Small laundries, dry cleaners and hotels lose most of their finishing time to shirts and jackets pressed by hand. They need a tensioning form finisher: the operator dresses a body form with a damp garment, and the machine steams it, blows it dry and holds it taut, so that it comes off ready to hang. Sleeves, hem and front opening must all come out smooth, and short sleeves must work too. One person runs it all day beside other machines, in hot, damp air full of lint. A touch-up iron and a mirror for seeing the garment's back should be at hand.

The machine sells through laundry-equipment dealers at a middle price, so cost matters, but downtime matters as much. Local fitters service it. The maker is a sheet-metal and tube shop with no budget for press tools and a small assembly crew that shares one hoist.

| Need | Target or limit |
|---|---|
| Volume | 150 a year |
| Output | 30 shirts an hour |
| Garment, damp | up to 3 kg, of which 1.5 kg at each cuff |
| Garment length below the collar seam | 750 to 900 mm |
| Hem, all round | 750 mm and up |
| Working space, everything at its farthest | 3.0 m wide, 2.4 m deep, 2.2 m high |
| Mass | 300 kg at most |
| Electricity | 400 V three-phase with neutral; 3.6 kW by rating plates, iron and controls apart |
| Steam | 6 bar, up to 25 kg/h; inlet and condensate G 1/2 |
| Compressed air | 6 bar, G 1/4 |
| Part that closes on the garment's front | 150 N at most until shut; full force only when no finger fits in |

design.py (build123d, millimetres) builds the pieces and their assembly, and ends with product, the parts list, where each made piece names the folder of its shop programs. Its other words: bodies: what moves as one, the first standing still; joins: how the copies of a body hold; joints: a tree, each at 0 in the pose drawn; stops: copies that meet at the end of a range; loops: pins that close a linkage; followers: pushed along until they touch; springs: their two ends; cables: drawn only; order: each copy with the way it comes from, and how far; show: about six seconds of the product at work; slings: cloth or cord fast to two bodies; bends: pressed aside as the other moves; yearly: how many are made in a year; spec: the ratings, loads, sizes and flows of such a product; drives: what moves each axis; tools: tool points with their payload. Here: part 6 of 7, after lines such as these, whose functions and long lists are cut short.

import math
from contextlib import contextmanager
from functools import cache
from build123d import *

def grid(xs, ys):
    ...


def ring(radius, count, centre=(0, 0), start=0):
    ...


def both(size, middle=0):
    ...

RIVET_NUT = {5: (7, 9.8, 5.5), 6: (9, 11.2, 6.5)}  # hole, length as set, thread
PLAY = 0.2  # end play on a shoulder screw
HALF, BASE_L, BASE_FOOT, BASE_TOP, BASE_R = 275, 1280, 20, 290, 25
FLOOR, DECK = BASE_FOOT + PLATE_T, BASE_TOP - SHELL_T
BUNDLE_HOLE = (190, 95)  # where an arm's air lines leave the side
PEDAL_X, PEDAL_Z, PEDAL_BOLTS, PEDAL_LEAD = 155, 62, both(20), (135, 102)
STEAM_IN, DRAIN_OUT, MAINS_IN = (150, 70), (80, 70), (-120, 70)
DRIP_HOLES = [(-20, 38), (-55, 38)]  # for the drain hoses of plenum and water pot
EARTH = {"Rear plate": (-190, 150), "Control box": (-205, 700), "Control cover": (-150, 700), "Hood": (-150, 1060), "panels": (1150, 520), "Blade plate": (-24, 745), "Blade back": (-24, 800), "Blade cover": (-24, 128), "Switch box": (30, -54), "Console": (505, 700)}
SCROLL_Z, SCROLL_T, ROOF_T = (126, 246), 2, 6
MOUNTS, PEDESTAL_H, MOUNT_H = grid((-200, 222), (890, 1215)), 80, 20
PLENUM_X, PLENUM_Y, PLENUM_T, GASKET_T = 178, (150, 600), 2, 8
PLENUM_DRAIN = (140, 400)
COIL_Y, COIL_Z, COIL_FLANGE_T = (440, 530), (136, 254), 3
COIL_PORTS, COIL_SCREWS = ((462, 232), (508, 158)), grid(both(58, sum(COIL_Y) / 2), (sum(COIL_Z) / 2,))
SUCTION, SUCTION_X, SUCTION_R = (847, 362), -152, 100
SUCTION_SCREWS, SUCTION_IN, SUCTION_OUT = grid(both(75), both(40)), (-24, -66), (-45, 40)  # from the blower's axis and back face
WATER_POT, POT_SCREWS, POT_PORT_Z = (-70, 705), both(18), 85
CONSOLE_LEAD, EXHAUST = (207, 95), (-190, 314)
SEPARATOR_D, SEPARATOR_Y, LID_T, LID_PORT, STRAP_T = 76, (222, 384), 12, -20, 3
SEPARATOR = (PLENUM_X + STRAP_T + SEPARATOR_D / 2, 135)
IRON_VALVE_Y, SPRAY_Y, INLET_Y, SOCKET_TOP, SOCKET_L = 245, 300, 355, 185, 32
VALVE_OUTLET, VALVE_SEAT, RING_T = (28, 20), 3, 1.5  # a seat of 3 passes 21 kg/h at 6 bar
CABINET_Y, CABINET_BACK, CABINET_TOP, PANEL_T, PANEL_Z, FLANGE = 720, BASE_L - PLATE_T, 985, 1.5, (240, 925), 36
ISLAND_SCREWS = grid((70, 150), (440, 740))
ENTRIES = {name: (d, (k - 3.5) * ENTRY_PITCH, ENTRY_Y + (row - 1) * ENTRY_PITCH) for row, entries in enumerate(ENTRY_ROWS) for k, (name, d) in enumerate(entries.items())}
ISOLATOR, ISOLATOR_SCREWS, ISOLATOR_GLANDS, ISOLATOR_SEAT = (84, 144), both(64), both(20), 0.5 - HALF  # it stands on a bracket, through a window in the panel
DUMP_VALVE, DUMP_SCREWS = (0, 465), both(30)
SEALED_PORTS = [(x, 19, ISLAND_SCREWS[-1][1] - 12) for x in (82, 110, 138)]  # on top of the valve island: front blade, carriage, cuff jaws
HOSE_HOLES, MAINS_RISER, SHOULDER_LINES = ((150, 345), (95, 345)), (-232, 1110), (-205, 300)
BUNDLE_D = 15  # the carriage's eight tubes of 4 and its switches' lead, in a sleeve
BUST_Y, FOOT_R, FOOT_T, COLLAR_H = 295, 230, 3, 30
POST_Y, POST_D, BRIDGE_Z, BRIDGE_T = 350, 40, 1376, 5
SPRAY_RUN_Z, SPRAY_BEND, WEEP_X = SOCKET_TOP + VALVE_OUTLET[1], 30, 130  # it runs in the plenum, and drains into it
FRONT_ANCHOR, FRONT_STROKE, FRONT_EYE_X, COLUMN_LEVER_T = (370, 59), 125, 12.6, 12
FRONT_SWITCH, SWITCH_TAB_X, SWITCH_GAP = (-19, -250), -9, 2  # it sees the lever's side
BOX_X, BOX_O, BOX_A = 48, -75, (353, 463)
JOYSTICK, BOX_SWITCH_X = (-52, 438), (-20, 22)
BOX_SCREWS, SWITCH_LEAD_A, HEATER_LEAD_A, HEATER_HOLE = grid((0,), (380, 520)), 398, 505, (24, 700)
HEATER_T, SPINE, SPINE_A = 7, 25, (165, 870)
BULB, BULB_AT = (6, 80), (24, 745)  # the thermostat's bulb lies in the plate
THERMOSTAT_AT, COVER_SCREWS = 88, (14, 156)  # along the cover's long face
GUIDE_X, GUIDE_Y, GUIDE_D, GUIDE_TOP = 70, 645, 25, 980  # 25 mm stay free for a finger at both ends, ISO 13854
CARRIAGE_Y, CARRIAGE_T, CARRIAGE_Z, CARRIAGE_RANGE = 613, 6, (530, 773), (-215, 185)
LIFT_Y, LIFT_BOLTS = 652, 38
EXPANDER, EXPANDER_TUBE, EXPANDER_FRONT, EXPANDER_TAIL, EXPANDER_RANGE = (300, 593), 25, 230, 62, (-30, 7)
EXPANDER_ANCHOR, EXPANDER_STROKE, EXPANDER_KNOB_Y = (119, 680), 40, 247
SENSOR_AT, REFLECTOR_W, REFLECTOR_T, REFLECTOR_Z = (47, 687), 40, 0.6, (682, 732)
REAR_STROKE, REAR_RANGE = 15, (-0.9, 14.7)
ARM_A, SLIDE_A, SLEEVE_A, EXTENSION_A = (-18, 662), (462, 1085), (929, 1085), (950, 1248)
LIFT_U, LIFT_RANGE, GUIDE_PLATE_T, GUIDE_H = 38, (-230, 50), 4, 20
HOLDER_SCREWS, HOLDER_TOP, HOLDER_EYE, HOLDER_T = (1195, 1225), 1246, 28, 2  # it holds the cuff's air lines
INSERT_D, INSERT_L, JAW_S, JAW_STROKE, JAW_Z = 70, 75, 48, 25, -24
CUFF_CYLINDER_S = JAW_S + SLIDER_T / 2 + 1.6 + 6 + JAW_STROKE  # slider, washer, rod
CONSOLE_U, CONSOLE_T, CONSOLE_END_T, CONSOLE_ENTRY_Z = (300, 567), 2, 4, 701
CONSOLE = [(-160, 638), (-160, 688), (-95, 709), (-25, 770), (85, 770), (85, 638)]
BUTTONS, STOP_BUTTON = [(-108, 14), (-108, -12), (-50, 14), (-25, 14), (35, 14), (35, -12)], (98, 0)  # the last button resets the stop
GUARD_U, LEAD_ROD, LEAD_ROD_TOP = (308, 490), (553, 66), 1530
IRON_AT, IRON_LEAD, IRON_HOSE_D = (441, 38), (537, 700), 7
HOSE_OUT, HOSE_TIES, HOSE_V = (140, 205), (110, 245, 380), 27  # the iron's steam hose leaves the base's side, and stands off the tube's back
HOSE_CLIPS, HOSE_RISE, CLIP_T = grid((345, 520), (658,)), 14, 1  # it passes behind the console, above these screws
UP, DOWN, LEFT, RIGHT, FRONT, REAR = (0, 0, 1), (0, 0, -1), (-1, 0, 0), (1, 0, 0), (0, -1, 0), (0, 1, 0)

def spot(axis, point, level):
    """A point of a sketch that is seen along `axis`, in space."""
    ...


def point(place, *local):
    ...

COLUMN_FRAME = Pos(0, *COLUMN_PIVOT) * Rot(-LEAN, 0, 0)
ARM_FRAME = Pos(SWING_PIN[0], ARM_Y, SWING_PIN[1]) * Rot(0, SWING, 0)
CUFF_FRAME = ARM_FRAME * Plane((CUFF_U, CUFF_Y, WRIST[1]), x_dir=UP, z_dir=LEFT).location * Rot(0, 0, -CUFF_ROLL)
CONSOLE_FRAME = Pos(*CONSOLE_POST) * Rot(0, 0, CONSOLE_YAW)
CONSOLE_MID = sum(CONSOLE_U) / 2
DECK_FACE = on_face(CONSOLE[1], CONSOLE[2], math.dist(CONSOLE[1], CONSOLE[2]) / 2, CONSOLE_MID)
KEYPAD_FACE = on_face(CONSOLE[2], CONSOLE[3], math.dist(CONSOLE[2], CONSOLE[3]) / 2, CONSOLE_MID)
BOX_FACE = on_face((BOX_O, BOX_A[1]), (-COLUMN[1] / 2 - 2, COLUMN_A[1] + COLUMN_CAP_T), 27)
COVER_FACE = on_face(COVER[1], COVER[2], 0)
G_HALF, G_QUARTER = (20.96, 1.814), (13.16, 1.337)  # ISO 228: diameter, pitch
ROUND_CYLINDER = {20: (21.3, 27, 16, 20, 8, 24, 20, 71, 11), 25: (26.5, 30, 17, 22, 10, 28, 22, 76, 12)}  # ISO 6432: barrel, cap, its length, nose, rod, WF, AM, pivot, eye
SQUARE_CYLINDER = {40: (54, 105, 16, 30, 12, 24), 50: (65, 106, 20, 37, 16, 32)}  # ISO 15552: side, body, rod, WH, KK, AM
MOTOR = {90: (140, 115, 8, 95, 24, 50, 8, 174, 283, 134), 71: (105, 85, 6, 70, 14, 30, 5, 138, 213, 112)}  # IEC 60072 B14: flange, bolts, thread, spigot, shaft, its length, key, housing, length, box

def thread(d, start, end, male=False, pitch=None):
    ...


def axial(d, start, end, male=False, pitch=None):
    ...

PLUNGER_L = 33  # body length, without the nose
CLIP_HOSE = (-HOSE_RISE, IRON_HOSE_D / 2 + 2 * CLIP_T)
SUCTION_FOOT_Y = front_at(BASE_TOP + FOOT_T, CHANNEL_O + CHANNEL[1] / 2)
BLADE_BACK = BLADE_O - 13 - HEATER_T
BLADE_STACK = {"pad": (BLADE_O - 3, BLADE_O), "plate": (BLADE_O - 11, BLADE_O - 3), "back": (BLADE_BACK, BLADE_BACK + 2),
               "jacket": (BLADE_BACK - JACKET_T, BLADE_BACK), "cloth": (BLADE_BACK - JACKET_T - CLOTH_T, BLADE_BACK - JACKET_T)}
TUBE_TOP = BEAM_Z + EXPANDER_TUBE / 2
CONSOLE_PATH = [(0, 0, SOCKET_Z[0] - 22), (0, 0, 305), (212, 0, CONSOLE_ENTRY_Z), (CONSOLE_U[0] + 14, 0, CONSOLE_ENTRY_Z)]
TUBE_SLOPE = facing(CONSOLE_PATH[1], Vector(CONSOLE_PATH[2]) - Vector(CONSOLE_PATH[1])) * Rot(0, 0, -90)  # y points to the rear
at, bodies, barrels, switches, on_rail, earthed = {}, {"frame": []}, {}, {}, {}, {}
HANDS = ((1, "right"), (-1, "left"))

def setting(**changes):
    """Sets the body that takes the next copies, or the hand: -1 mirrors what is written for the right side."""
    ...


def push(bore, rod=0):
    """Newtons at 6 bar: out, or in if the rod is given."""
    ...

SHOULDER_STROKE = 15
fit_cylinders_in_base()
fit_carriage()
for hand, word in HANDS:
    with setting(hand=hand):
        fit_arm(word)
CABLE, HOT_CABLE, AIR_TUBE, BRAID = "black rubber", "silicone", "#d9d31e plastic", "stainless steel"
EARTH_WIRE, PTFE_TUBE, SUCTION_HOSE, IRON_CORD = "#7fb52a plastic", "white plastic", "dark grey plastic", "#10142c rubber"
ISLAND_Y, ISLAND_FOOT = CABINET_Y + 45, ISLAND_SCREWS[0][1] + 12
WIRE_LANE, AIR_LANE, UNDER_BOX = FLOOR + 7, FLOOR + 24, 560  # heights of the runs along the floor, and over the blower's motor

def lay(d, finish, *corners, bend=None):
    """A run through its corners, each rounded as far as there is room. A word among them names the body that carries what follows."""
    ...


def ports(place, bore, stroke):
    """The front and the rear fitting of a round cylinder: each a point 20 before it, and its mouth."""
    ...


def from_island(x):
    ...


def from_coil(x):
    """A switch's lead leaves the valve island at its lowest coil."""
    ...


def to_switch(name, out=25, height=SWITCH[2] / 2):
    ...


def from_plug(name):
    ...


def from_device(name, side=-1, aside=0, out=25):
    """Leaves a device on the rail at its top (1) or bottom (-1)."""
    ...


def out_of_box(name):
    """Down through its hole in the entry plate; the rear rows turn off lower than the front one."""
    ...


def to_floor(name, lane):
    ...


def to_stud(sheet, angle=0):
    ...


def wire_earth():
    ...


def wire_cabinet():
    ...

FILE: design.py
def wire_steam():
    (x, z), union, (inlet, outlet) = SEPARATOR, 20 + RING_T, COIL_PORTS
    coil, strainer, trap = PLENUM_X + COIL_FLANGE_T + union, BASE_L - 118 - RING_T, BASE_L - 138 - RING_T
    lay(11, BRAID, (STEAM_IN[0], strainer, STEAM_IN[1]), (STEAM_IN[0], 850, STEAM_IN[1]), (252, 780, STEAM_IN[1]), (252, 620, 256), (252, 430, 256), (x, INLET_Y, 256), (x, INLET_Y, SOCKET_TOP + union))
    lay(11, BRAID, (x, SEPARATOR_Y[1] + LID_T + union, z + LID_PORT), (x, inlet[0], z + LID_PORT), (250, inlet[0], 160), (250, *inlet), (coil, *inlet))
    lay(11, BRAID, (coil, *outlet), (245, *outlet), (235, 580, 100), (x, 660, FLOOR + 8), (x, 780, FLOOR + 8), (DRAIN_OUT[0], 900, DRAIN_OUT[1]), (DRAIN_OUT[0], trap, DRAIN_OUT[1]), bend=38)
    plug = SOCKET_TOP + 50
    lay(6, HOT_CABLE, *from_plug("steam valve"), *to_floor("steam valve", 112), (112, 215, WIRE_LANE), (258, 215, 60), (260, 215, 200), (260, SPRAY_Y - 45, plug), (x + 23, SPRAY_Y - 28, plug), (x + 23, SPRAY_Y - 10, plug))
    lay(5, HOT_CABLE, *from_device("Heater contactor-2", aside=6), *to_floor("iron valve", 118), (118, 222, WIRE_LANE), (192, 206, 60), (190, 206, 200), (190, IRON_VALVE_Y + 23, plug), (x - 10, IRON_VALVE_Y + 23, plug))
    (left, low), (right, _) = DRIP_HOLES[::-1]
    lay(10, HOT_CABLE, (*PLENUM_DRAIN, SCROLL_Z[0] - PLENUM_T - 20), (*PLENUM_DRAIN, 60), (124, 560, low), (124, 1050, low), (right, 1170, low), (right, BASE_L + 25, low))
    x, y = WATER_POT
    lay(10, HOT_CABLE, (x + 42, y, FLOOR + 19), (x + 80, y, FLOOR + 19), (x + 80, 800, low), (left, 1100, low), (left, BASE_L + 25, low))


def wire_base():
    (x, y), inlet = WATER_POT, (SUCTION[0] + SUCTION_IN[0], SUCTION[1] + SUCTION_IN[1])
    lay(28, SUCTION_HOSE, (0, SUCTION_FOOT_Y, BASE_TOP - 20), (0, SUCTION_FOOT_Y, 155), (-240, SUCTION_FOOT_Y - 25, 155), (-240, 450, 155), (-240, y, POT_PORT_Z), (x - 44, y, POT_PORT_Z), bend=98)
    lay(28, SUCTION_HOSE, (x + 44, y, POT_PORT_Z), (190, y, POT_PORT_Z), (190, *inlet), (SUCTION_X + 82, *inlet), bend=98)
    x, z = SUCTION_X + SUCTION_OUT[1], SUCTION[1] + SUCTION_OUT[0]
    lay(28, SUCTION_HOSE, (x, SUCTION[0] + SUCTION_R + 20, z), (x, 1040, z), spot("y", EXHAUST, 1180), spot("y", EXHAUST, BASE_L + 10), bend=98)
    lay(3, CABLE, *from_coil(70), (70, 610, WIRE_LANE), (0, 606, WIRE_LANE + 10), (0, 606, 115), *to_switch("carriage"))
    tail = [point(COLUMN_FRAME, x, *FRONT_SWITCH) for x in (-34, FRONT_EYE_X - SWITCH_GAP - 32)]
    lay(3, CABLE, *from_coil(76), (76, 620, WIRE_LANE), (-62, 450, WIRE_LANE), (-62, 120, WIRE_LANE), (-34, 40, 170), (-34, -40, 170), *tail)
    for lane, (side, word) in zip((88, 64), HANDS):
        x, z = side * PEDAL_LEAD[0], PEDAL_LEAD[1]
        lay(6, CABLE, *from_plug("pedals"), *to_floor(f"{word} pedal", lane), (lane, 560, WIRE_LANE), (side * 88, 420, WIRE_LANE), (side * 88, 120, WIRE_LANE), (x, 60, z), (x, -28, z), (side * PEDAL_X, -30, z - 35), (side * PEDAL_X, -22, PEDAL_Z - 10.5))
    port = [point(barrels["front clamp"], 0, 0, -FRONT_STROKE - 90) + Vector(out, 0, 0) for out in (56, 32.5)]
    lay(6, AIR_TUBE, *from_island(92), (92, 520, AIR_LANE), (56, 430, AIR_LANE), "front clamp cylinder", *port)
    lay(6, AIR_TUBE, *from_island(146)[:1], (146, ISLAND_Y, 130), (146, LIFT_Y, 130), (80, LIFT_Y, 66), (60, LIFT_Y, 40), (27, LIFT_Y, 40))
    x, z = HOSE_HOLES[1]
    lay(6, AIR_TUBE, (x + 12, ISLAND_Y, ISLAND_FOOT), (x, ISLAND_Y, z), (x, 690, z), (x, 690, 512), (x - 30, LIFT_Y + 45, 512), (10, LIFT_Y + 50, 512), (10, LIFT_Y + 27, 512))
    x, y = SHOULDER_LINES
    for k, port in enumerate(ports(Pos(0, BUST_Y, BRIDGE_Z), 25, SHOULDER_STROKE)):
        lane, aside = 76 + 6 * k, y - 2.2 + 4.4 * k
        lay(4, PTFE_TUBE, *from_island(lane), (lane, 520, AIR_LANE + 14), (x, 420, AIR_LANE + 14), (x, aside, AIR_LANE + 14), (x, aside, 380), (-40, aside - 44, 620), (52, aside - 44, 1200), (58, aside - 36, 1290), *port)


def wire_carriage():
    x, z = HOSE_HOLES[0]
    hub = (170, 690, 640)
    loop = [(x, 630, z), (268, 630, 320), (268, 706, 390), (268, 706, 530), "carriage", (170, 706, 550), hub]  # slack for the top of the stroke
    lay(BUNDLE_D, CABLE, (x + 8, ISLAND_Y + 8, ISLAND_FOOT), (x, ISLAND_Y + 16, z), (x, CABINET_Y + 6, z), *loop)
    x, z = HOSE_HOLES[1]
    lay(5, CABLE, *from_plug("photocell"), *out_of_box("photocell"), (150, 1130, UNDER_BOX - 12), (150, 900, 400), (x, 830, z - 5.5), (x, 690, z - 5.5), *loop[1:], (170, 690, SENSOR_AT[1]), (SENSOR_AT[0], 700, SENSOR_AT[1]), (SENSOR_AT[0], CARRIAGE_Y + 44, SENSOR_AT[1]))
    past_plate = ["carriage", hub, (170, 670, 690), (165, 596, 670)]
    for k, port in enumerate(ports(barrels["rear expander"], 20, REAR_STROKE)):
        lay(4, AIR_TUBE, *past_plate, "rear expander cylinder", port[0] + Vector(40, 0, 0), *port)
    across = [*past_plate, (-60, 598, 625)]
    for port in ports(barrels["rear clamp"], 20, 25):
        lay(4, AIR_TUBE, *across, "rear expander", (-75, 575, 630), "rear clamp cylinder", port[0] + Vector(-30, 0, 0), *port)
    lay(3, CABLE, *across, "rear expander", (-75, 575, 630), "rear clamp cylinder", *to_switch("rear clamp", 15, ROUND_CYLINDER[20][0] / 2 + 2))
    for side, word in HANDS:
        start = [hub, (170, 690, 660)] if side > 0 else [(-hub[0], *hub[1:]), (-170, 696, 670), (170, 696, 670)]
        with setting(hand=side):
            for k, port in enumerate(ports(barrels[f"{word} expander"], 20, EXPANDER_STROKE)):
                lay(4, AIR_TUBE, "carriage", *start, (175, 640, 680), (165, 630, 630), f"{word} expander cylinder", *port)
            for k, port in enumerate(ports(barrels[f"{word} hem clamp"], 20, 25)):
                lay(4, AIR_TUBE, "carriage", *start, (260, 620, 660), f"{word} expander", (EXPANDER[0], 520, TUBE_TOP + 4 + 5 * k), (EXPANDER[0], 380, TUBE_TOP + 4 + 5 * k), f"{word} hem clamp cylinder", *port)
            along = [(EXPANDER[0] + 5, y, TUBE_TOP + 3) for y in (520, 380)]
            lead = to_switch(f"{word} hem clamp", 15, ROUND_CYLINDER[20][0] / 2 + 2)
            lay(3, CABLE, "carriage", *start, (260, 620, 660), f"{word} expander", *along, f"{word} hem clamp cylinder", lead[0] + Vector(5, 28, -16), *lead)


def wire_column():
    def inside(*local):
        return point(COLUMN_FRAME, *local)

    def in_box(*local):
        return point(COLUMN_FRAME * BOX_FACE, *local)

    def rising(name, lane, x):
        return [*to_floor(name, lane), (lane, 600, WIRE_LANE), (-lane, 440, WIRE_LANE), (-lane, 110, WIRE_LANE), (x, 40, 200), (x, -40, 200), "column", inside(x, -22, -130), inside(x, -22, 100)]

    def through_wall(x, rise, depth):
        return [inside(x, o, SWITCH_LEAD_A + rise) for o in (5, -depth)]

    (rocker, button), thermostat = BOX_SWITCH_X, COLUMN_FRAME * COVER_FACE * Pos(0, THERMOSTAT_AT, 0)
    feed = [inside(-6, 5, 300), *through_wall(-3.6, -2.4, 54)]
    lay(6, CABLE, *from_device("Heater contactor-1"), *rising("heater", 44, -14), *feed, inside(-6, -54, 440), in_box(rocker + 8, -16, -17))
    slack = [inside(0, 5, HEATER_LEAD_A), inside(0, 62, HEATER_LEAD_A), inside(-10, 62, 440), inside(-24, 112, 440)]  # for the blade change
    onward = [*through_wall(0, 4.5, 64)[::-1], *slack, "head"]
    lay(6, HOT_CABLE, "column", in_box(rocker + 8, -16, -6), inside(-4, -64, 440), *onward, inside(-24, 112, 675), point(thermostat, -12, -50, -22), point(thermostat, -12, -18, -22), bend=25)
    lay(5, HOT_CABLE, "head", point(thermostat, 12, -18, -12), point(thermostat, 12, -62, -12), *(inside(*spot("y", HEATER_HOLE, o)) for o in (100, BLADE_BACK + 2 + HEATER_T / 2)))
    bed = BLADE_STACK["plate"][0] + 4
    lay(1.2, "copper", "head", point(thermostat, 14, 0, -30), point(thermostat, 14, 0, -38), *(inside(*spot("y", BULB_AT, o)) for o in (115, bed)), inside(BULB_AT[0] + 1, bed, BULB_AT[1] + 8))  # capillary
    lay(3, EARTH_WIRE, *from_device("Terminal block-1", aside=20), *rising("column earth", 49, -20), *feed, inside(-20, -54, BOX_A[0] + 4), *to_stud("Switch box-1", 180), bend=30)
    lay(3, EARTH_WIRE, "column", *to_stud("Switch box-1", 180)[::-1], inside(-20, -64, BOX_A[0] + 4), *onward, inside(-24, 112, 735), *to_stud("Blade back-1", 270), bend=25)
    lay(3, EARTH_WIRE, "head", *to_stud("Blade back-1", 90)[::-1], inside(-24, 95, 830), inside(26, 92, 820), *to_stud("Blade cover-1"))
    x, a = EARTH["Blade plate"]
    lay(3, EARTH_WIRE, "head", to_stud("Blade back-1", 270)[1], *(inside(x, o, a + 7) for o in (BLADE_BACK - 2, BLADE_STACK["plate"][0] - 0.5)))
    lay(4, CABLE, *from_plug("column"), *rising("column", 54, -28), inside(-10, 5, 300), *through_wall(4.5, -2.4, 46), inside(3, -46, 445), in_box(0, 0, -20), in_box(button - 7, 0, -20))
    for side, aside in grid((1, -1), (-3, 0, 3)):  # up, common, down
        o, a = JOYSTICK[0] + aside, JOYSTICK[1]
        lay(1.5, CABLE, "column", in_box(button - 7, 0, -16 - aside), in_box(3, 0, -16 - aside), inside(3, o, a), inside(side * (BOX_X - 31), o, a))


def wire_console():
    def inside(*local):
        return point(CONSOLE_FRAME, *local)

    def keypad(*local):
        return point(CONSOLE_FRAME * KEYPAD_FACE, *local)

    def deck(*local):
        return point(CONSOLE_FRAME * DECK_FACE, *local)

    x, z = CONSOLE_LEAD
    socket = [inside(*spot("y", IRON_LEAD, CONSOLE[-1][0] + out)) for out in (-60, -20)]
    stop = [deck(STOP_BUTTON[0], 40, -34), deck(STOP_BUTTON[0], 10, -34)]
    *to_board, (a, b) = BUTTONS
    reset = [deck(a, 40, -46), deck(a, b, -46), deck(a, b, -26)]
    runs = (("bus", CABLE, -5, 0, from_plug("bus"), [inside(CONSOLE_MID + 60, -20, 690), keypad(84, -56, -42), keypad(84, -56, -8), keypad(84, -34, -8)]),
            ("stop", CABLE, 0, 0, from_device("Safety relay-1", aside=-8), [inside(CONSOLE_MID + 40, -30, 662), *stop]),
            ("reset", CABLE, 0, -4.5, [Vector(p) + Vector(REAR) * 20 for p in from_device("Safety relay-1")], [inside(CONSOLE_MID - 10, -30, 662), *reset]),
            ("iron", CABLE, 5, 0, from_device("Heater contactor-2", aside=-6), [inside(CONSOLE_MID, 5, CONSOLE_ENTRY_Z), *socket]),
            ("console earth", EARTH_WIRE, 0, 4.5, from_device("Terminal block-1", aside=20), [inside(CONSOLE_MID, 0, CONSOLE_ENTRY_Z - 4.5), inside(EARTH["Console"][0], 40, 660), *to_stud("Console-1", 270)]))
    for name, finish, aside, below, start, end in runs:
        lane = 100 + aside + 2 * below
        loop = [(x + aside, 90, z - below), (x + aside, -50, z - below), (x + 18 + aside, -62, z - 36), inside(below, aside, z - 36)]
        tube = [inside(u + below, aside, level - below) for u, _, level in (*CONSOLE_PATH[1:-1], (CONSOLE_U[0] + 50, 0, CONSOLE_ENTRY_Z))]
        lay(ENTRIES[name][0], finish, *start, *to_floor(name, lane), (lane, 120, WIRE_LANE), *loop, "console", *tube, *end, bend=60)
    lay(3, EARTH_WIRE, "console", *socket[::-1], inside(EARTH["Console"][0], 40, 660), *to_stud("Console-1", 270))
    lay(0.6, "#c4c8cf plastic", "console", keypad(60, 0, 0), keypad(60, 0, -3.6), keypad(60, -42, -3.6), keypad(60, -42, -9), keypad(60, -31, -9))  # the keypad's flat tail
    for k, (a, b) in enumerate(to_board):
        for pin, aside in ((24 + 2.5 * k, -3), (40, 3)):  # signal and return
            lay(1.5, CABLE, "console", keypad(pin, -31, -9), keypad(pin, -48, -9), keypad(pin, -48, -36), deck(a + aside, b, -40), deck(a + aside, b, -26))
    u, v = IRON_AT
    lead = [(u + 100, v, 896), (u + 132, v, 896), (u + 120, v + 50, 780), (592, 110, 860), (590, 90, 1050), (575, 78, 1230), (600, LEAD_ROD[1] - 20, 1400), (600, LEAD_ROD[1] - 20, LEAD_ROD_TOP - 14), (600, LEAD_ROD[1] + 20, LEAD_ROD_TOP - 14),
            (592, 110, 1330), (606, 125, 1120), (612, 125, 900), (612, 140, IRON_LEAD[1]), (IRON_LEAD[0], 140, IRON_LEAD[1]), (IRON_LEAD[0], CONSOLE[-1][0] + 11, IRON_LEAD[1])]
    lay(6, IRON_CORD, "console", *(inside(*p) for p in lead), bend=300)
    # The steam hose runs in one length from its valve to the iron, and is twisted round the lead
    twist = [(0, 0, -13), (9, 0, -13), (9, 6, 7), (7, 7, 0), (-9, -5, 0), (9, 5, 0), (-8, 0, 0), (7, 0, 0), (7, 0, 0), (-9, 5, 0), (9, -5, 0), (9, -5, 0)]
    hose = [inside(*(Vector(p) + Vector(aside))) for p, aside in zip(lead, twist)][::-1]
    (first, level), (last, _), behind = *HOSE_CLIPS, CONSOLE[-1][0] + CLIP_HOSE[1]
    clips = [inside(u, behind, level + HOSE_RISE) for u in (first - 75, first - 10, last + 10, last + 104)]
    valve = [(SEPARATOR[0], IRON_VALVE_Y - VALVE_OUTLET[0], SPRAY_RUN_Z), (SEPARATOR[0], *HOSE_OUT), (HALF - 8, *HOSE_OUT), (HALF + 6, *HOSE_OUT)]
    loop = [(HALF + 65, *HOSE_OUT), (HALF + 65, 40, 270)]  # slack for the console's swing
    ties = [point(CONSOLE_FRAME * TUBE_SLOPE, 0, HOSE_V, distance) for distance in (HOSE_TIES[0] - 30, HOSE_TIES[0] - 5, HOSE_TIES[-1] + 5, HOSE_TIES[-1] + 40)]
    lay(IRON_HOSE_D, IRON_CORD, *valve, *loop, "console", *ties, *clips[:3], bend=60)
    lay(IRON_HOSE_D, IRON_CORD, "console", *clips[2:], *hose, bend=300)


def wire_arm(word, feed):
    def on_arm(*local):
        return point(ARM_FRAME, *local)

    lower, (y, z) = f"{word} arm", BUNDLE_HOLE
    split = on_arm(-24, 6, 190)
    lay(14, CABLE, *feed, (110, y, z), (HALF + 35, y, z), (385, y - 5, 25), (445, 225, 80), lower, on_arm(-36, -6, 130), split, bend=90)  # six tubes round the switches' lead, in a sleeve
    front, rear = ports(barrels[f"{word} swing"], 25, 100)
    arch = [lower, split, on_arm(-24, 16, 300), (455, 310, 335)]
    lay(4, AIR_TUBE, *arch, (440, 300, 200), f"{word} swing cylinder", front[0] + Vector(-30, 15, -4), front[0], front[1], bend=60)
    lay(4, AIR_TUBE, *arch, (400, 290, 215), f"{word} swing cylinder", rear[0] + Vector(25, 15, -4), rear[0], rear[1], bend=60)
    lead = to_switch(f"{word} swing", -15, ROUND_CYLINDER[25][0] / 2 + 2)
    lay(3, CABLE, *arch, (445, 300, 260), f"{word} swing cylinder", lead[0] + Vector(12, 28, -4), *lead, bend=60)
    behind = [lower, split, on_arm(-20, 26, 260), on_arm(0, 20, 330)]
    front, rear = ports(ARM_FRAME * Pos(LIFT_U, 0, ARM_A[1]), 25, 280)
    lay(4, AIR_TUBE, *behind, on_arm(0, 19, 480), on_arm(30, 30, 590), on_arm(125, 35, 560), on_arm(115, 25, 430), *rear, bend=90)
    lay(4, AIR_TUBE, *behind, on_arm(6, 24, 450), on_arm(110, 40, 455), on_arm(125, 35, 590), *front, bend=60)
    lay(3, CABLE, *behind, on_arm(6, 19, 480), on_arm(20, 21, 530), *to_switch(f"{word} cuff height", 30, ROUND_CYLINDER[25][0] / 2 + 0.5), bend=60)
    held = [on_arm(HOLDER_EYE, 0, HOLDER_TOP + rise) for rise in (-30, -8, 22)]
    slack = [*behind, on_arm(0, 21, 640), on_arm(5, 50, 700), on_arm(80, 130, 850), on_arm(110, 115, 1030), f"{word} extension", on_arm(62, 25, 1160), *held]
    lay(8, CABLE, *slack, bend=400)  # two tubes in a sleeve, with slack for the cuff's full height
    for s in (CUFF_CYLINDER_S + 7, CUFF_CYLINDER_S + 58):
        lay(4, AIR_TUBE, f"{word} extension", held[-1], on_arm(HOLDER_EYE, 0, HOLDER_TOP + 95), f"{word} cuff", point(CUFF_FRAME, s, 0, JAW_Z - 80), point(CUFF_FRAME, s, 0, JAW_Z - 17.75), bend=30)


wire_earth()
wire_cabinet()
wire_steam()
wire_base()
wire_carriage()
wire_column()
wire_console()
for hand, word in HANDS:
    with setting(hand=hand):
        lane = 118 if hand > 0 else 62
        wire_arm(word, [(hand * x, y, z) for x, y, z in from_island(lane)] + [(hand * lane, 560, AIR_LANE), (110, 420, AIR_LANE + 30)])


# ---------------------------------------------------------------- Product

S235, DC01, C45, INOX, ALU, ALU_SHEET = "mild steel S235", "steel DC01", "steel C45", "stainless steel 304", "aluminium 6061-T6", "aluminium 5052-H32"
WEAR_STEEL = "wear steel 450 HB"
WHITE, GREY, BLACK, STAINLESS = "#dfe5e3 paint", "#8f9594 paint", "#1d1e20 paint", "stainless steel"
BLUE, NAVY, GREY_CLOTH, SHIRT_BLUE = "#4f8cf0 fabric", "#0d1538 fabric", "#5c686b fabric", "#9dbbea fabric"
CUFF_CYLINDER = "compact air cylinder 20 x 30, ISO 21287, 188 N at 6 bar"
THERMOSTAT, STOP_BUTTON_UNIT = "capillary thermostat 50 to 200 C, 230 V 16 A", "emergency stop button 22, mushroom head, twist release, 2 NC, 24 V 6 A"
PEDAL, IRON = "foot switch 24 V 5 A, with a wall bracket", "steam iron 230 V 800 W for a steam line, with thumb switch, thermostat and thermal fuse"
SUCTION_BLOWER = "three-phase motor 0.4 kW, 2800 rpm, 400 V 1 A, with a side-channel blower for damp air, 55 mbar, 60 m3/h, with sockets for a hose of 28"
WITH_SWITCH = ", with a position switch fitted (taught window up to 50, 24 V 0.1 A)"
PLUNGER = "ball plunger M16 x 33, socket, steel, 50 to 110 N"
HAND_CLAMP, VENT_CLAMP = "padded hand clamp for plackets, with a hook", "vent clamp for jackets"


def made(name, material, finish, **more):
    return {name: {"folder": name.lower().replace(" ", "_"), "material": material, "finish": finish, **more}}


def bought(name, sold_as, finish=None, grams=None, threads=None, **more):
    return {name: {"bought": sold_as, **{key: value for key, value in (("finish", finish), ("grams", grams), ("threads", threads)) if value}, **more}}


def rivet_nut(d):
    _, length, screw_l = RIVET_NUT[d]
    return bought(f"Rivet nut M{d}", f"knurled rivet nut M{d}, thin head, steel", "zinc steel", None, [axial(d, screw_l - length, -length)])


def round_cylinder(name, bore, stroke, by_nose=False, hot=False, switch=False):
    _, _, _, nose, rod, shoulder, screw_l, _, _ = ROUND_CYLINDER[bore]
    sold_as = f"round air cylinder {bore} x {stroke}, ISO 6432, magnetic piston, adjustable end cushioning, a one-way flow control in each port, {push(bore):.0f} N at 6 bar" + (", FKM seals for 150 C" if hot else "") + (WITH_SWITCH if switch else "")
    return {**bought(f"{name} cylinder", sold_as, "#9aa0a2 paint", round(6 * bore + 0.6 * stroke), by_nose and [axial(22, 0, nose, True, 1.5)], material="stainless steel 304"),
            **bought(f"{name} piston", sold_as, "chrome", round(3 * bore + 0.006 * rod**2 * stroke), [axial(rod, shoulder, shoulder + screw_l, True, 1.25)], material="stainless steel 304")}


def square_cylinder(name, bore, stroke, grams, threads=None, switch=False):
    _, _, _, shoulder, screw_d, screw_l = SQUARE_CYLINDER[bore]
    sold_as = f"ISO air cylinder {bore} x {stroke}, ISO 15552, magnetic piston, adjustable end cushioning, a one-way flow control in each port, {push(bore):.0f} N at 6 bar" + (WITH_SWITCH if switch else ", low-friction seals that start at 0.05 bar, a breather in the front port")
    return {**bought(f"{name} cylinder", sold_as, "aluminium", grams[0], threads), **bought(f"{name} piston", sold_as, "chrome", grams[1], [axial(screw_d, shoulder, shoulder + screw_l, True, 1.25 if bore == 40 else 1.5)])}


def fan(name, frame, sold_as, grams, finish):
    _, bolts, screw_d, _, _, reach, key, *_ = MOTOR[frame]
    return {**bought(f"{name} motor", sold_as, finish, grams[0], [thread(screw_d, (x, y, 0), (x, y, -14)) for x, y in ring(bolts / 2, 4, start=45)]),
            **bought(f"{name} rotor", sold_as, "steel", grams[1], [axial(key, reach, reach - 19)])}


COIL_THREADS = [thread(G_HALF[0], (PLENUM_X + COIL_FLANGE_T, y, z), (PLENUM_X + COIL_FLANGE_T - 16, y, z), pitch=G_HALF[1]) for y, z in COIL_PORTS]
ISLAND_THREADS = [thread(5, (x, 0, z), (x, 8, z)) for x, z in ISLAND_SCREWS] + [thread(G_QUARTER[0], (x, y, z), (x, y, z - 10), pitch=G_QUARTER[1]) for x, y, z in SEALED_PORTS]
LIFT_THREADS = [thread(6, (x, y, -505), (x, y, -489)) for x, y in grid(both(LIFT_BOLTS / 2), both(LIFT_BOLTS / 2))]

pieces = {
    **made("Floor pan", S235, WHITE),
    **made("Front plate", S235, WHITE),
    **made("Rear plate", S235, WHITE),
    **made("Foot pad", S235, WHITE),
    **made("Nut bar", S235, WHITE),
    **made("Anchor lug", S235, WHITE),
    **made("Spring lug", S235, WHITE),
    **made("Keel", S235, WHITE),
    **made("Backing bar", S235, WHITE),
    **made("Keel nut", S235, WHITE),
    **made("Floor rib", S235, WHITE),
    **made("Pedestal", S235, WHITE),
    **made("Plenum back", INOX, STAINLESS),
    **made("Plenum front", INOX, STAINLESS),
    **made("Plenum", INOX, STAINLESS),
    **made("Drain spigot", INOX, STAINLESS),
    **made("Coil rail", INOX, STAINLESS),
    **made("Coil baffle", INOX, STAINLESS),
    **made("Duct", S235, WHITE),
    **made("Flap seat", S235, WHITE),
    **made("Duct flange", S235, WHITE),
    **made("Separator", INOX, STAINLESS),
    **made("Separator lid", INOX, STAINLESS),
    **made("Separator bottom", INOX, STAINLESS),
    **made("Separator baffle", INOX, STAINLESS),
    **made("Separator strap", INOX, STAINLESS),
    **made("Pipe plate", INOX, STAINLESS),
    **made("Steam socket", INOX, STAINLESS),
    **made("Scroll floor", S235, "zinc steel"),
    **made("Scroll wall", DC01, "zinc steel"),
    **made("Scroll tongue", DC01, "zinc steel"),
    **made("Scroll roof", S235, "zinc steel"),
    **made("Shutter", ALU_SHEET, "aluminium"),
    **made("Shutter hub", ALU, "aluminium"),
    **made("Case rim", S235, "zinc steel"),
    **made("Case cover", DC01, "zinc steel"),
    **made("Duct spigot", S235, "zinc steel"),
    **made("Flap", ALU_SHEET, "aluminium"),
    **made("Flap bar", ALU, "aluminium"),
    **made("Damper shaft", INOX, STAINLESS),
    **made("Motor plate", S235, "zinc steel"),
    **made("Base shell", DC01, WHITE),
    **made("Cabinet front", DC01, WHITE),
    **made("Cabinet back", DC01, WHITE),
    **made("Control box", DC01, WHITE),
    **made("Control box side", DC01, WHITE),
    **made("Isolator bracket", DC01, WHITE),
    **made("Suction plate", S235, WHITE),
    **made("Mirror socket", S235, WHITE),
    **made("Plenum gasket", "silicone", "#b5482f rubber"),
    **made("Valve board", "FR4", "green plastic"),
    **made("Bust foot", INOX, STAINLESS),
    **made("Skirt collar", INOX, STAINLESS),
    **made("Collar bead", INOX, STAINLESS),
    **made("Suction spigot", INOX, STAINLESS),
    **made("Suction channel", INOX, STAINLESS),
    **made("Channel cap", INOX, STAINLESS),
    **made("Bust post", INOX, STAINLESS),
    **made("Foot rib", INOX, STAINLESS),
    **made("Foot gusset", INOX, STAINLESS),
    **made("Tapped post", INOX, STAINLESS),
    **made("Bridge", INOX, STAINLESS),
    **made("Yoke", INOX, STAINLESS),
    **made("Neck", INOX, STAINLESS),
    **made("Collar anvil", INOX, STAINLESS),
    **made("Neck cap", INOX, STAINLESS),
    **made("Shoulder lever", ALU_SHEET, "aluminium"),
    **made("Shoulder horn", ALU_SHEET, "aluminium"),
    **made("Post pad", "felt", "#e8e6dc fabric"),
    **made("Anvil pad", "felt", "#e8e6dc fabric"),
    **made("Spray pipe", INOX, STAINLESS),
    **made("Spray pipe cap", INOX, STAINLESS),
    **made("Pipe tab", INOX, STAINLESS),
    **made("Hatch", DC01, WHITE),
    **made("Carriage plate", S235, GREY),
    **made("Carriage tongue", S235, GREY),
    **made("Carriage beam", S235, GREY),
    **made("Beam ear", S235, GREY),
    **made("Expander lug", S235, GREY),
    **made("Boss", S235, GREY),
    **made("Rear stub", S235, GREY),
    **made("Rear clamp frame", S235, GREY),
    **made("Long boss", S235, GREY),
    **made("Inner pad plate", DC01, GREY),
    **made("Hem pad", "foam", BLUE),
    **made("Clamp lever", S235, GREY),
    **made("Clamp hub", S235, GREY),
    **made("Pad lug", S235, GREY),
    **made("Outer pad plate", DC01, GREY),
    **made("Guide bracket", S235, WHITE),
    **made("Expander arm", S235, GREY),
    **made("Arm cap", S235, GREY),
    **made("Side clamp frame", S235, GREY),
    **made("Skirt back", "fabric", NAVY),
    **made("Skirt right", "fabric", NAVY),
    **made("Skirt left", "fabric", NAVY),
    **made("Skirt front", "fabric", "#e8e6dc fabric"),
    **made("Bust cover back", "fabric", "#2f6fe0 fabric"),
    **made("Bust cover front", "fabric", "#2f6fe0 fabric"),
    **made("Column", S235, WHITE),
    **made("Hub", S235, WHITE),
    **made("Column lever", S235, WHITE),
    **made("Opening spring", "spring steel", BLACK),
    **made("Column cap", WEAR_STEEL, WHITE),
    **made("Spindle", S235, "zinc steel"),
    **made("Box boss", S235, WHITE),
    **made("Right cheek", S235, WHITE),
    **made("Left cheek", S235, WHITE),
    **made("Housing bar", S235, WHITE),
    **made("Housing sill", S235, WHITE),
    **made("Switch tab", S235, WHITE),
    **made("Column shaft", C45, "zinc steel"),
    **made("Housing cover", DC01, WHITE),
    **made("Housing back", DC01, WHITE),
    **made("Housing lid", DC01, WHITE),
    **made("Switch box", DC01, WHITE),
    **made("Switch box side", DC01, WHITE),
    **made("Joystick plate", ALU_SHEET, "aluminium"),
    **made("Head deck", S235, WHITE),
    **made("Head cheek", S235, WHITE),
    **made("Head hood", DC01, WHITE),
    **made("Handle", S235, WHITE),
    **made("Soft blade arm", S235, WHITE),
    **made("Head strip", INOX, STAINLESS),
    **made("Blade back", DC01, WHITE),
    **made("Blade spine", S235, WHITE),
    **made("Cover side", S235, WHITE),
    **made("Blade spacer", S235, WHITE),
    **made("Cover bar", S235, WHITE),
    **made("Blade plate", ALU, "aluminium"),
    **made("Blade pad", "silicone", "#e8e6dc fabric"),
    **made("Blade jacket", "felt", GREY_CLOTH),
    **made("Blade cloth", "fabric", GREY_CLOTH),
    **made("Blade cover", DC01, WHITE),
    **made("Cover cap", DC01, WHITE),
    **made("Thermostat panel", DC01, WHITE),
    **made("Soft blade lug", S235, GREY),
    **made("Soft blade bar", S235, GREY),
    **made("Soft blade", ALU, "aluminium"),
    **made("Soft blade pad", "foam", "#4c4b4a fabric"),
    **made("Collar bracket", INOX, STAINLESS),
    **made("Collar cheek", INOX, STAINLESS),
    **made("Collar arm", S235, BLACK),
    **made("Collar finger", INOX, STAINLESS),
    **made("Collar plate", INOX, STAINLESS),
    **made("Collar pad", "felt", BLUE),
    **made("Collar spring", "spring steel", BLACK),
    **made("Hinge plate", S235, WHITE),
    **made("Hinge leaf", S235, WHITE),
    **made("Knuckle", S235, WHITE),
    **made("Cylinder post", S235, WHITE),
    **made("Bracket side", S235, WHITE),
    **made("Buffer seat", S235, WHITE),

    **made("Lower arm", S235, WHITE),
    **made("Outrigger", S235, WHITE),
    **made("Guide plate", S235, WHITE),
    **made("Guide collar", S235, WHITE),
    **made("Guide boss", S235, WHITE),
    **made("Slide", S235, GREY),
    **made("Sleeve", S235, GREY),
    **made("Rod lug", S235, GREY),
    **made("Lock cheek", S235, GREY),
    **made("Guide bush", "PA12", "#2fa84f plastic"),
    **made("Slide foot", "PA12", "#2fa84f plastic"),
    **made("Extension", S235, GREY),
    **made("Wrist ear", S235, GREY),
    **made("Line holder", INOX, STAINLESS),
    **made("Wrist knuckle", INOX, STAINLESS),
    **made("Wrist link", INOX, STAINLESS),
    **made("Swivel block", ALU, "aluminium"),
    **made("Cuff plate", ALU_SHEET, "aluminium"),
    **made("Cuff bracket", ALU_SHEET, "aluminium"),
    **made("Cuff stub", INOX, STAINLESS),
    **made("Cuff insert", ALU, "aluminium"),
    **made("Jaw slider", ALU, "#2fa84f paint"),
    **made("Jaw shoe", INOX, STAINLESS),
    **made("Cuff jaw", "foam", "#aeb4b3 fabric"),
    **made("Service cover", DC01, WHITE),
    **made("Control cover", DC01, WHITE),
    **made("Control seal", "foam", "black rubber"),
    **made("Hood", DC01, WHITE),
    **made("Mirror post", S235, WHITE),
    **made("Mirror tray", DC01, WHITE),
    **made("Left panel", DC01, WHITE),
    **made("Right panel", DC01, WHITE),
    **made("Socket plate", S235, "zinc steel"),
    **made("Console socket", S235, "zinc steel"),
    **made("Console", DC01, WHITE),
    **made("Console left end", DC01, WHITE),
    **made("Console right end", DC01, WHITE),
    **made("Console tube", S235, WHITE),
    **made("Console collar", S235, WHITE),
    **made("Guard", INOX, STAINLESS),
    **made("Rack bar", S235, GREY),
    **made("Rack wire", INOX, STAINLESS),
    **made("Bezel", "ABS", "black plastic"),
    **made("Keypad board", "FR4", "green plastic"),
    **made("Console bottom", DC01, WHITE),
    **made("Console handle", DC01, WHITE),
    **made("Lead rod", INOX, STAINLESS),
    **made("Stretcher bow", "spring steel", WHITE),
    **made("Stretcher slat", "beech", "beech"),
    **rivet_nut(6),
    **rivet_nut(5),
    **bought("Earth stud", "STUD M5x12"),
    **bought("Levelling foot", "levelling foot M10 x 40, base 40", "zinc steel", 75, [axial(10, 10, 50, True)]),
    **bought("Foot nut", "ISO4035 M10"),
    **square_cylinder("Carriage", 40, 400, (1700, 950), LIFT_THREADS, switch=True),
    **bought("Button screw M6x16", "ISO7380 M6x16", "zinc steel"),
    **square_cylinder("Front", 50, FRONT_STROKE, (1550, 660)),
    **bought("Rod nut M16", "ISO4035 M16x1.5"),
    **bought("Rod end M16", "rod end, female M16 x 1.5, ISO 12240-4", "zinc steel", 220, [axial(16, -64, -36, pitch=1.5)]),
    **bought("Shoulder screw 12x40", "zinc-plated shoulder screw to ISO 7379, shoulder 12 by 40, thread M10 with a locking patch", "zinc steel", None, [axial(10, -40 - PLAY, -56 - PLAY, True)]),
    **bought("Shoulder screw 12x50", "zinc-plated shoulder screw to ISO 7379, shoulder 12 by 50, thread M10 with a locking patch", "zinc steel", None, [axial(10, -50 - PLAY, -66 - PLAY, True)]),
    **bought("Lock nut M10", "ISO7040 M10"),
    **bought("Steam coil", "finned steam coil 350 x 118 x 90 with a gasketed drawer flange, 6 bar, 10 kW, G1/2", "aluminium", 7500, COIL_THREADS),
    **bought("Hose union", "steam hose union G1/2, brass", "brass", 70, [axial(G_HALF[0], 0, -14, True, G_HALF[1])]),
    **bought("Sealing ring", "copper sealing ring 21 x 26 x 1.5, DIN 7603 A", "copper", material="copper"),
    **bought("Steam valve", "angle steam solenoid valve, seat 3, 24 V 10 W, 6 bar, with a taper nipple R1/2 coated with PTFE sealant and a compression outlet 15", "brass", 650, [axial(G_HALF[0], 0, -12, True, G_HALF[1])]),
    **bought("Iron valve", "angle steam solenoid valve for an iron, 230 V 10 W, 6 bar, with a flow screw, a taper nipple R1/2 coated with PTFE sealant and a hose outlet 7", "brass", 600, [axial(G_HALF[0], 0, -12, True, G_HALF[1])]),
    **bought("Pipe grommet", "silicone grommet 15 in a hole of 22", "black rubber", material="silicone"),
    **bought("Water pot", "water separator for a suction hose of 28, with a baffle and a duckbill drain valve", "aluminium", 320, [thread(6, (x, 0, 0), (x, 0, 14)) for x in POT_SCREWS]),
    **bought("Strainer", "steam strainer G1/2, 6 bar", "brass", 350, [axial(G_HALF[0], 0, -14, True, G_HALF[1])]),
    **bought("Steam trap", "thermostatic steam trap with check valve G1/2, 6 bar", "stainless steel", 900, [axial(G_HALF[0], 0, -14, True, G_HALF[1])]),
    **bought("Lint screen", "lint screen 304 x 156, wire mesh in a frame", "stainless steel", 260),
    **bought("Button screw M5x16", "ISO7380 M5x16", "zinc steel"),
    **bought("Cable gland", "cable gland M20 x 1.5, nylon", "black plastic", 12, [axial(20, 0, -9, True, 1.5)]),
    **bought("Gland nut", "gland nut M20 x 1.5", "black plastic", None, [axial(20, 0, 6, pitch=1.5)]),
    **bought("Rubber mount", "rubber buffer 25 x 20, M6, type B", "black rubber", 22, [axial(6, 0, -18, True), axial(6, MOUNT_H, MOUNT_H - 6)], material="rubber NR"),
    **bought("Lock nut M6", "ISO7040 M6"),
    **bought("Button screw M6x8", "ISO7380 M6x8", "zinc steel"),
    **bought("Damper bush", "rubber friction bush, barbed, for a shaft of 10 in a hole of 14", "black rubber", material="rubber EPDM"),
    **bought("Duct connector", "flexible duct connector 144 x 124, 60 long, silicone-coated glass cloth for 250 C", "#7d8082 fabric", 30, material="fabric"),
    **bought("Band clip", "worm-drive band clip 9 wide, 60 to 215, a band of stainless steel", "stainless steel", 35, flexible=True),
    **bought("Ball knob 40", "ball knob 40, M10, DIN 319", "black plastic", None, [axial(10, 0, 16)], material="bakelite"),
    **bought("Spring pin 3x20", "slotted spring pin ISO 8752 3 x 20, heavy duty", "blackened steel", material="spring steel"),
    **fan("Blower", 90, "two-pole fan motor, frame 90L B14, 2.2 kW, 2870 rpm, 400 V 4.6 A", (12500, 4200), "#3c5a8c paint"),
    **bought("Button screw M8x16", "button-head screw M8 x 16 with a thread-locking patch, DIN 267-28", "zinc steel", None, [axial(8, 0, -16, True)]),
    **bought("Blower impeller", "blower impeller 276 x 108, bore 24 with keyway, balanced to G6.3", "zinc steel", 3400),
    **bought("Large washer M8", "large washer M8 x 28, DIN 440", "zinc steel"),
    **bought("Weld nut M8", "weld nut M8, DIN 929", WHITE, None, [axial(8, 0, 6.5)], material=S235),
    **bought("Valve island", "valve island, 12 solenoid valves 5/2 and 5/3, 24 V 1.5 W each, G1/4 supply, with pressure zones and four pilot check plates", "aluminium", 3200, ISLAND_THREADS),
    **bought("Sealed regulator", "miniature relieving regulator R1/4, 0.2 to 4 bar, with a tamper-proof cap", "brass", 60, [axial(G_QUARTER[0], 0, -9, True, G_QUARTER[1])]),
    **bought("Dump valve", "soft-start and quick exhaust valve 3/2, G1/4, 24 V 2 W, vents without current, with a silencer", "aluminium", 420, [thread(5, (0, y, 0), (0, y, 8)) for y in DUMP_SCREWS]),
    **bought("Guide rod", "hardened and ground shaft 25 h6 x 690, both ends tapped M8", "chrome", 2640, [axial(8, BASE_TOP, BASE_TOP + 22), axial(8, GUIDE_TOP, GUIDE_TOP - 22)], material="hardened shaft steel"),
    **bought("Grommet", "rubber grommet 16 in a hole of 22", "black rubber", material="rubber EPDM"),
    **bought("Hose grommet", "rubber grommet 28 in a hole of 34", "black rubber", material="rubber EPDM"),
    **bought("Suction motor", SUCTION_BLOWER, BLACK, 6400, [thread(6, (x, y, 0), (x, y, 11)) for x, y in SUCTION_SCREWS]),
    **bought("Suction rotor", SUCTION_BLOWER, "steel", 1950),
    **bought("Gauge", "panel pressure gauge 50, 0 to 10 bar, back entry, with a panel nut M30", "black plastic", 70, [axial(30, 0, -12, True, 1.5)]),
    **bought("Gauge dial", "panel pressure gauge 50, 0 to 10 bar, back entry, with a panel nut M30", "white plastic", 8),
    **bought("Panel nut M30", "panel nut M30 x 1.5", "black plastic", None, [axial(30, 0, 6, pitch=1.5)]),
    **bought("Regulator", "air pressure regulator G1/4, 0.5 to 8 bar, panel mount M30", "dark grey plastic", 160, [axial(30, 0, 10, True, 1.5)]),
    **bought("Mounting rail", "top-hat rail 35 x 7.5, 468 long, EN 60715", "zinc steel", 150),
    **bought("Nut M5", "serrated flange nut M5, DIN 6923", "zinc steel", None, [axial(5, 0, 5)]),
    **bought("Entry plate", "membrane cable entry plate for flange FL 21, 24 entries that grip their cables, IP 65", "#9a9c98 plastic", 130, material="TPE"),
    **bought("Terminal block", "terminal blocks 2.5 mm2, 400 V 24 A, with earth, 10 ways", "#9a9c98 plastic", 120, material="PA6"),
    **bought("Circuit breaker", "circuit breaker 400 V 16 A with a residual-current trip of 30 mA, 3 poles and neutral", "#e4e4e0 plastic", 460, material="PA6"),
    **bought("Motor starter", "contactor with overload relay, 400 V 9 A, coil 24 V", "#55585c plastic", 520, material="PA6"),
    **bought("Heater contactor", "contactor 230 V 20 A with a fuse of 6 A, coil 24 V", "#e4e4e0 plastic", 210, material="PA6"),
    **bought("Safety relay", "safety relay 24 V, 3 NO 6 A, with an input for a monitored reset button", "#e6d21e plastic", 190, material="PA6"),
    **bought("Interlock relay", "interface relays, 4 ways, coils 24 V 10 mA, contacts 24 V 6 A", "#55585c plastic", 130, material="PA6"),
    **bought("Power supply", "rail power supply 230 V to 24 V 4.2 A, 100 W", "#55585c plastic", 280, material="PA6"),
    **bought("Standoff M3x10", "hexagon standoff M3 x 10, female", "brass", None, [axial(3, 0, 10)]),
    **bought("Button screw M3x6", "ISO7380 M3x6", "zinc steel"),
    **bought("Air filter", "air filter-regulator G1/4 with bracket and a lockable shut-off valve that vents, 6 bar", "aluminium", 450, [thread(G_QUARTER[0], (-22, 0, 26), (-10, 0, 26), pitch=G_QUARTER[1])]),
    **bought("Tube grommet", "silicone grommet 8.6 in a hole of 14", "black rubber", material="silicone"),
    **round_cylinder("Shoulder", 25, SHOULDER_STROKE, by_nose=True, hot=True),
    **bought("Nose nut", "cylinder nose nut M22 x 1.5", "zinc steel", None, [axial(22, 0, 8, pitch=1.5)]),
    **bought("Rod nut M10", "ISO4035 M10x1.25"),
    **bought("Rod end M10", "rod end, female M10 x 1.25, ISO 12240-4", "zinc steel", 75, [axial(10, -43, -23, pitch=1.25)]),
    **bought("Shoulder bush", "sintered bronze bush 8 x 12, faced to 11.8", "bronze", material="sintered bronze"),
    **bought("Shoulder screw 8x12", "zinc-plated shoulder screw to ISO 7379, shoulder 8 by 12, thread M6 with a locking patch", "zinc steel", None, [axial(6, -12 - PLAY, -23 - PLAY, True)]),
    **bought("Thin nut M6", "ISO4035 M6"),
    **bought("Grooved pin 10x36", "grooved pin 10 x 36, grooved in the middle third, ISO 8742", "stainless steel"),
    **bought("Button screw M5x12", "ISO7380 M5x12", "zinc steel"),
    **bought("Guide block", "linear ball bush 25 in a housing, SC25UU", "aluminium", 690, [thread(8, (x, 0, z), (x, 18, z)) for x, z in grid(both(27), both(25))]),
    **bought("Hem sensor", "photocell M18, retro-reflective with a polarising filter, 24 V, 1 m on tape", "black plastic", 40, [axial(18, 0, -30, True, 1)]),
    **bought("Panel nut M18", "panel nut M18 x 1", "black plastic", None, [axial(18, 0, 4, pitch=1)]),
    **bought("Pad piping", "piping cord 3, covered in the pad's cloth, 0.8 m", BLUE, 4, material="fabric"),
    **bought("Shoulder screw 10x25", "zinc-plated shoulder screw to ISO 7379, shoulder 10 by 25, thread M8 with a locking patch", "zinc steel", None, [axial(8, -25 - PLAY, -38 - PLAY, True)]),
    **bought("Clamp bush", "flanged sintered bronze bush 10 x 14, faced to 24.8", "bronze", material="sintered bronze"),
    **round_cylinder("Hem", 20, 25, switch=True),
    **bought("Rod end M8", "rod end, female M8 x 1.25, ISO 12240-4", "zinc steel", 45, [axial(8, -36, -20, pitch=1.25)]),
    **bought("Shoulder screw 8x16", "zinc-plated shoulder screw to ISO 7379, shoulder 8 by 16, thread M6 with a locking patch", "zinc steel", None, [axial(6, -16 - PLAY, -27 - PLAY, True)]),
    **bought("Rod nut M12", "ISO10511 M12x1.25"),
    **bought("Weld stud M8x20", "weld stud M8 x 20, ISO 13918", "zinc steel", None, [axial(8, 2, 20, True)], material=S235),
    **bought("Expander bush", "sintered bronze bush 12 x 16, faced to 29.6", "bronze", material="sintered bronze"),
    **bought("Ball knob 32", "ball knob 32, M8, DIN 319", "black plastic", None, [axial(8, 0, 14)], material="bakelite"),
    **round_cylinder("Expander", 20, EXPANDER_STROKE),
    **round_cylinder("Rear", 20, REAR_STROKE),
    **bought("Skirt drawstring", "drawstring, polyester twine 4, 1.8 m", NAVY, material="fabric"),
    **bought("Gather cord", "elastic cord 4 in a casing of the skirt's cloth, 0.12 m", NAVY, 1, material="fabric"),
    **bought("Reflector strip", "prismatic reflector tape 40 wide, with silicone adhesive, for 150 C, 50 long", "#d8dadc plastic", 1.5, material="fabric"),
    **bought("Neck drawstring", "drawstring, polyester twine 4, 0.5 m", BLUE, material="fabric"),
    **bought("Cable bush", "silicone grommet 6 in a hole of 14", "black rubber", material="silicone"),
    **bought("Hub bush", "flanged composite bush 20 x 23 x 16.5", "bronze"),
    **bought("Shoulder screw 16x25", "zinc-plated shoulder screw to ISO 7379, shoulder 16 by 25, thread M12 with a locking patch", "zinc steel", None, [axial(12, -25 - PLAY, -43 - PLAY, True)]),
    **bought("Thin nut M12", "ISO4035 M12"),
    **bought("Hole plug", "ribbed hole plug 16, chromed head", "chrome", 1, material="LDPE"),
    **bought("Front switch", "inductive proximity switch M18 x 32, flush, range 5, PNP, 24 V 0.2 A", "stainless steel", 35, [axial(18, -1, -31, True, 1)]),
    **bought("Housing lip", "angle profile 26 x 9 of soft white silicone, self-adhesive, 86 long", "#dfe5e3 rubber", 8, material="silicone"),
    **bought("Button screw M4x6", "ISO7380 M4x6", "zinc steel"),
    **bought("Rocker switch", "rocker switch 22 x 30, 230 V 16 A, snap-in", "black plastic", 14, material="PA6"),
    **bought("Push button", "push button 16, momentary, 24 V 2 A", "black plastic", 12, [axial(16, 0, -10, True, 1)]),
    **bought("Panel nut M16", "panel nut M16 x 1", "black plastic", None, [axial(16, 0, 4, pitch=1)]),
    **bought("Joystick", "joystick switch 16, up and down, 24 V 2 A", "black plastic", 30, [axial(16, 0, -10, True, 1)]),
    **bought("Button screw M5x8", "ISO7380 M5x8", "zinc steel"),
    **bought("Stud M8x30", "threaded stud M8 x 30, DIN 976", "zinc steel", None, [axial(8, 0, 30, True)]),
    **bought("Index plunger", PLUNGER, "blackened steel", 39.54, [axial(16, -PLUNGER_L, 0, True)], material="mild steel"),
    **bought("Index ball", PLUNGER, "hardened steel", 4.087, material="hardened steel"),
    **bought("Blade heater", "mica strip heater 230 V 1000 W, 870 x 104, with slotted holes, a window for an earth screw, an insulating back and a thermal cut-out", "stainless steel", 600),
    **bought("Wave washer 7", "wave spring washer 7.2 x 12, 1.6 high and fitted at 1, stainless, drawn flat", "stainless steel"),
    **bought("Serrated washer M5", "serrated lock washer M5, DIN 6798 A, under the earth wire's ring lug", "stainless steel"),
    **bought("Blade piping", "piping cord 8, covered in grey cloth, 0.65 m", "#8d9a9d fabric", 14, material="fabric"),
    **bought("Blade binding", "edge binding 24 wide, aramid felt 5 in grey aramid cloth, for 230 C, 2.1 m", GREY_CLOTH, 57, material="felt"),
    **bought("Step screw M5x10", "pan-head shoulder screw M5, DIN 923, shoulder 7 by 10, with a locking patch for 230 C", "stainless steel", None, [axial(5, -10, -17, True)]),
    **bought("Thermostat bulb", "sensing bulb 6 x 80 on the capillary of the thermostat", "copper", 12, material="copper"),
    **bought("Thermostat", THERMOSTAT, "zinc steel", 70, [thread(4, (x, 0, 0), (x, 0, -6)) for x in both(14)]),
    **bought("Thermostat knob", "thermostat knob 48 for a shaft of 6, with a tapped hole M5", "black plastic", 16, [thread(5, (0, -3, 14), (0, -13, 14))], material="bakelite"),
    **bought("Set screw M5x6", "ISO4026 M5x6"),
    **bought("Cap screw M8x110", "ISO4762 M8x110", "zinc steel"),
    **bought("Lock nut M8", "ISO7040 M8"),
    **bought("Spring pin 6x16", "slotted spring pin ISO 8752 6 x 16, heavy duty", "blackened steel", material="spring steel"),
    **bought("Thumb screw", "knurled thumb screw M5 x 10, plastic head 20", "black plastic", 6, [axial(5, 0, -10, True)]),
    **bought("Soft blade bush", "sintered bronze bush 10 x 14, faced to 11.8", "bronze", material="sintered bronze"),
    **bought("Shoulder screw 10x12", "zinc-plated shoulder screw to ISO 7379, shoulder 10 by 12, thread M8 with a locking patch", "zinc steel", None, [axial(8, -12 - PLAY, -25 - PLAY, True)]),
    **bought("Thin nut M8", "ISO4035 M8"),
    **bought("Spring pin 4x12", "slotted spring pin ISO 8752 4 x 12, heavy duty", "blackened steel", material="spring steel"),
    **bought("Spring pin 4x32", "slotted spring pin ISO 8752 4 x 32, heavy duty", "blackened steel", material="spring steel"),
    **bought("Button screw M3x4", "ISO7380 M3x4", "zinc steel"),
    **bought("Stud M6x40", "threaded stud M6 x 40, DIN 976", "zinc steel", None, [axial(6, 0, 40, True)]),
    **bought("Ball knob 25", "ball knob 25, M6, DIN 319", "black plastic", None, [axial(6, 0, 12)], material="bakelite"),
    **bought("Step screw M5x4", "pan-head shoulder screw M5, DIN 923, shoulder 7 by 4, with a locking patch", "stainless steel", None, [axial(5, -4, -11, True)]),
    **bought("Clamping lever", "clamping lever M8 x 16, 63 long", "black plastic", 70, [axial(8, 0, -16, True)]),
    **bought("Button screw M8x25", "ISO7380 M8x25", "zinc steel"),
    **bought("Tube plug 30", "ribbed tube plug 30 x 30", "black plastic", material="LDPE"),
    **bought("Rubber buffer", "rubber buffer 28 x 15, M8, type D", "black rubber", 25, [axial(8, 0, -10, True)], material="rubber NR"),
    **bought("Hinge bush", "flanged sintered bronze bush 10 x 16, flange 22 x 1.5", "bronze", material="sintered bronze"),
    **bought("Hinge sleeve", "sintered bronze bush 10 x 16 f7, faced to 8.5", "bronze", material="sintered bronze"),
    **bought("Spring washer M10", "conical spring washer M10, DIN 6796, drawn flat", "zinc steel"),
    **bought("Cap screw M10x55", "ISO4762 M10x55", "zinc steel"),
    **bought("Swing bush", "sintered bronze bush 12 x 16, faced to 30.6", "bronze", material="sintered bronze"),
    **bought("Cable tie", "cable tie 4.8 x 200, a band of nylon", "black plastic", 1, material="PA6", flexible=True),
    **round_cylinder("Height", 25, 280, by_nose=True, switch=True),
    **bought("Spring pin 4x24", "slotted spring pin ISO 8752 4 x 24, heavy duty", "blackened steel", material="spring steel"),
    **bought("Cap screw M5x20", "ISO4762 M5x20", "zinc steel"),
    **bought("Tube plug 20", "ribbed tube plug 20 x 20", "black plastic", material="LDPE"),
    **bought("Tommy screw", "clamping screw M8 x 16 with a ball lever", "blackened steel", 35, [axial(8, 0, -16, True)]),
    **bought("Swivel lock", "ball knob 32 on a threaded stem M8 x 40 with a brass tip", "black plastic", 38, [axial(8, 24, 0, True)]),
    **bought("Friction washer", "friction washer of brake lining, 42 x 8.4 x 1, with a pin hole", "#5a4a3c plastic", 3, material="phenolic laminate"),
    **bought("Cuff cylinder", CUFF_CYLINDER, "aluminium", 150, [thread(5, (x, y, 0), (x, y, -10)) for x, y in grid(both(11), both(11))]),
    **bought("Cuff piston", CUFF_CYLINDER, "chrome", 45, [axial(6, 6, -6)]),
    **bought("Washer M6", "ISO7089 M6"),
    **bought("Button screw M6x25", "ISO7380 M6x25", "zinc steel"),
    **bought("Jaw finger", "round stand-off 12 x 60 with a stud M8 x 16 and a locking patch", "stainless steel", None, [axial(8, 0, -16, True)]),
    **bought("Washer M10", "ISO7089 M10"),
    **round_cylinder("Swing", 25, 100, switch=True),
    **bought("Shoulder screw 10x16", "zinc-plated shoulder screw to ISO 7379, shoulder 10 by 16, thread M8 with a locking patch", "zinc steel", None, [axial(8, -16 - PLAY, -29 - PLAY, True)]),
    **bought("Pedal base", PEDAL, "dark grey paint", 190),
    **bought("Pedal", PEDAL, "black rubber", 110),
    **bought("Mirror glass", "mirror glass 3, ground edges", "chrome", 490, material="glass"),
    **bought("Edge trim", "clip-on edge trim for sheet of 1.5, 288 long", "black rubber", 18, material="PVC"),
    **bought("Round plug", "ribbed tube plug, round 32", "black plastic", 5, material="LDPE"),
    **bought("Spring pin 6x40", "slotted spring pin ISO 8752 6 x 40, heavy duty", "blackened steel", material="spring steel"),
    **bought("Isolator", "main isolator 400 V 16 A, 4 poles, in a white enclosure with two entries M20 in its back", "white plastic", 380, [thread(20, (0, y, 0), (0, y, 12), pitch=1.5) for y in ISOLATOR_GLANDS]),
    **bought("Keypad", "membrane keypad, 9 keys, on an aluminium plate 228 x 78", "#c4c8cf plastic", 70),
    **bought("Button screw M3x10", "ISO7380 M3x10", "zinc steel"),
    **bought("Program display", "LED display, 1 digit, green", "#12451c plastic", 3),
    **bought("Timer display", "LED display, 2 digits, green", "#12451c plastic", 5),
    **bought("Stop legend", "emergency stop legend plate 60", "#e6d21e plastic", 4),
    **bought("Stop button", STOP_BUTTON_UNIT, "#c0202a plastic", 60, [axial(22, 0, -12, True, 1)]),
    **bought("Panel nut M22", "panel nut M22 x 1", "black plastic", None, [axial(22, 0, 5, pitch=1)]),
    **bought("Iron socket", "panel socket 16 with its plug, 3 poles and earth, 230 V 10 A", "black plastic", 18, [axial(16, 0, -10, True, 1)]),
    **bought("Hose clip", "P-clip 7 x 12 for a screw M5, DIN 3016, lined with silicone", "zinc steel", 4),
    **bought("Hose tie", "two-loop cable tie 4.8 with a spacer, a band of heat-stabilised nylon", "white plastic", 1, material="PA6", flexible=True),
    **bought("Tube bush", "rubber cable bush 17 x 25", "black rubber", material="rubber EPDM"),
    **bought("Lead spring", "spring foot for an iron's lead rod, M8 and M5", "zinc steel", 70, [axial(8, 0, -12, True), axial(5, 117, 88)]),
    **bought("Iron rest", "silicone iron rest 224 x 94, ribbed", "black rubber", 210, material="silicone"),
    **bought("Iron body", IRON, "stainless steel", 1350),
    **bought("Iron handle", IRON, "#26282b plastic", 300),
    **bought("Vent clamp", VENT_CLAMP, "#7b7d7a paint", 170),
    **bought("Vent clamp paddle", VENT_CLAMP, "#101a40 plastic", 90, material="PA6"),
    **bought("Hand clamp", HAND_CLAMP, "#14249a plastic", 130, material="PA6"),
    **bought("Hand clamp strap", HAND_CLAMP, "stainless steel", 12),
    **bought("Hand clamp pad", HAND_CLAMP, "#c9a94f rubber", 25, material="foam"),
    **bought("Wood screw 3x16", "pan-head wood screw 3 x 16", "zinc steel", None, [axial(3, 0, -16, True, -1.35)]),
    **bought("Friction screw", "set screw M8 x 12 with a nylon tip and a locking patch", "blackened steel", None, [axial(8, 2, 12, True)]),
    **bought("Shirt", "cotton shirt, body with collar and pocket", SHIRT_BLUE, 184, material="fabric", prop=True),
    **bought("Right shirt sleeve", "cotton shirt, right sleeve", SHIRT_BLUE, 45, material="fabric", prop=True),
    **bought("Left shirt sleeve", "cotton shirt, left sleeve", SHIRT_BLUE, 45, material="fabric", prop=True),
}

SIDE_FRAMES, REAR_FRAME = ["Side clamp frame-1", "Side clamp frame-2"], ["Rear clamp frame-1", "Inner pad plate-1"]
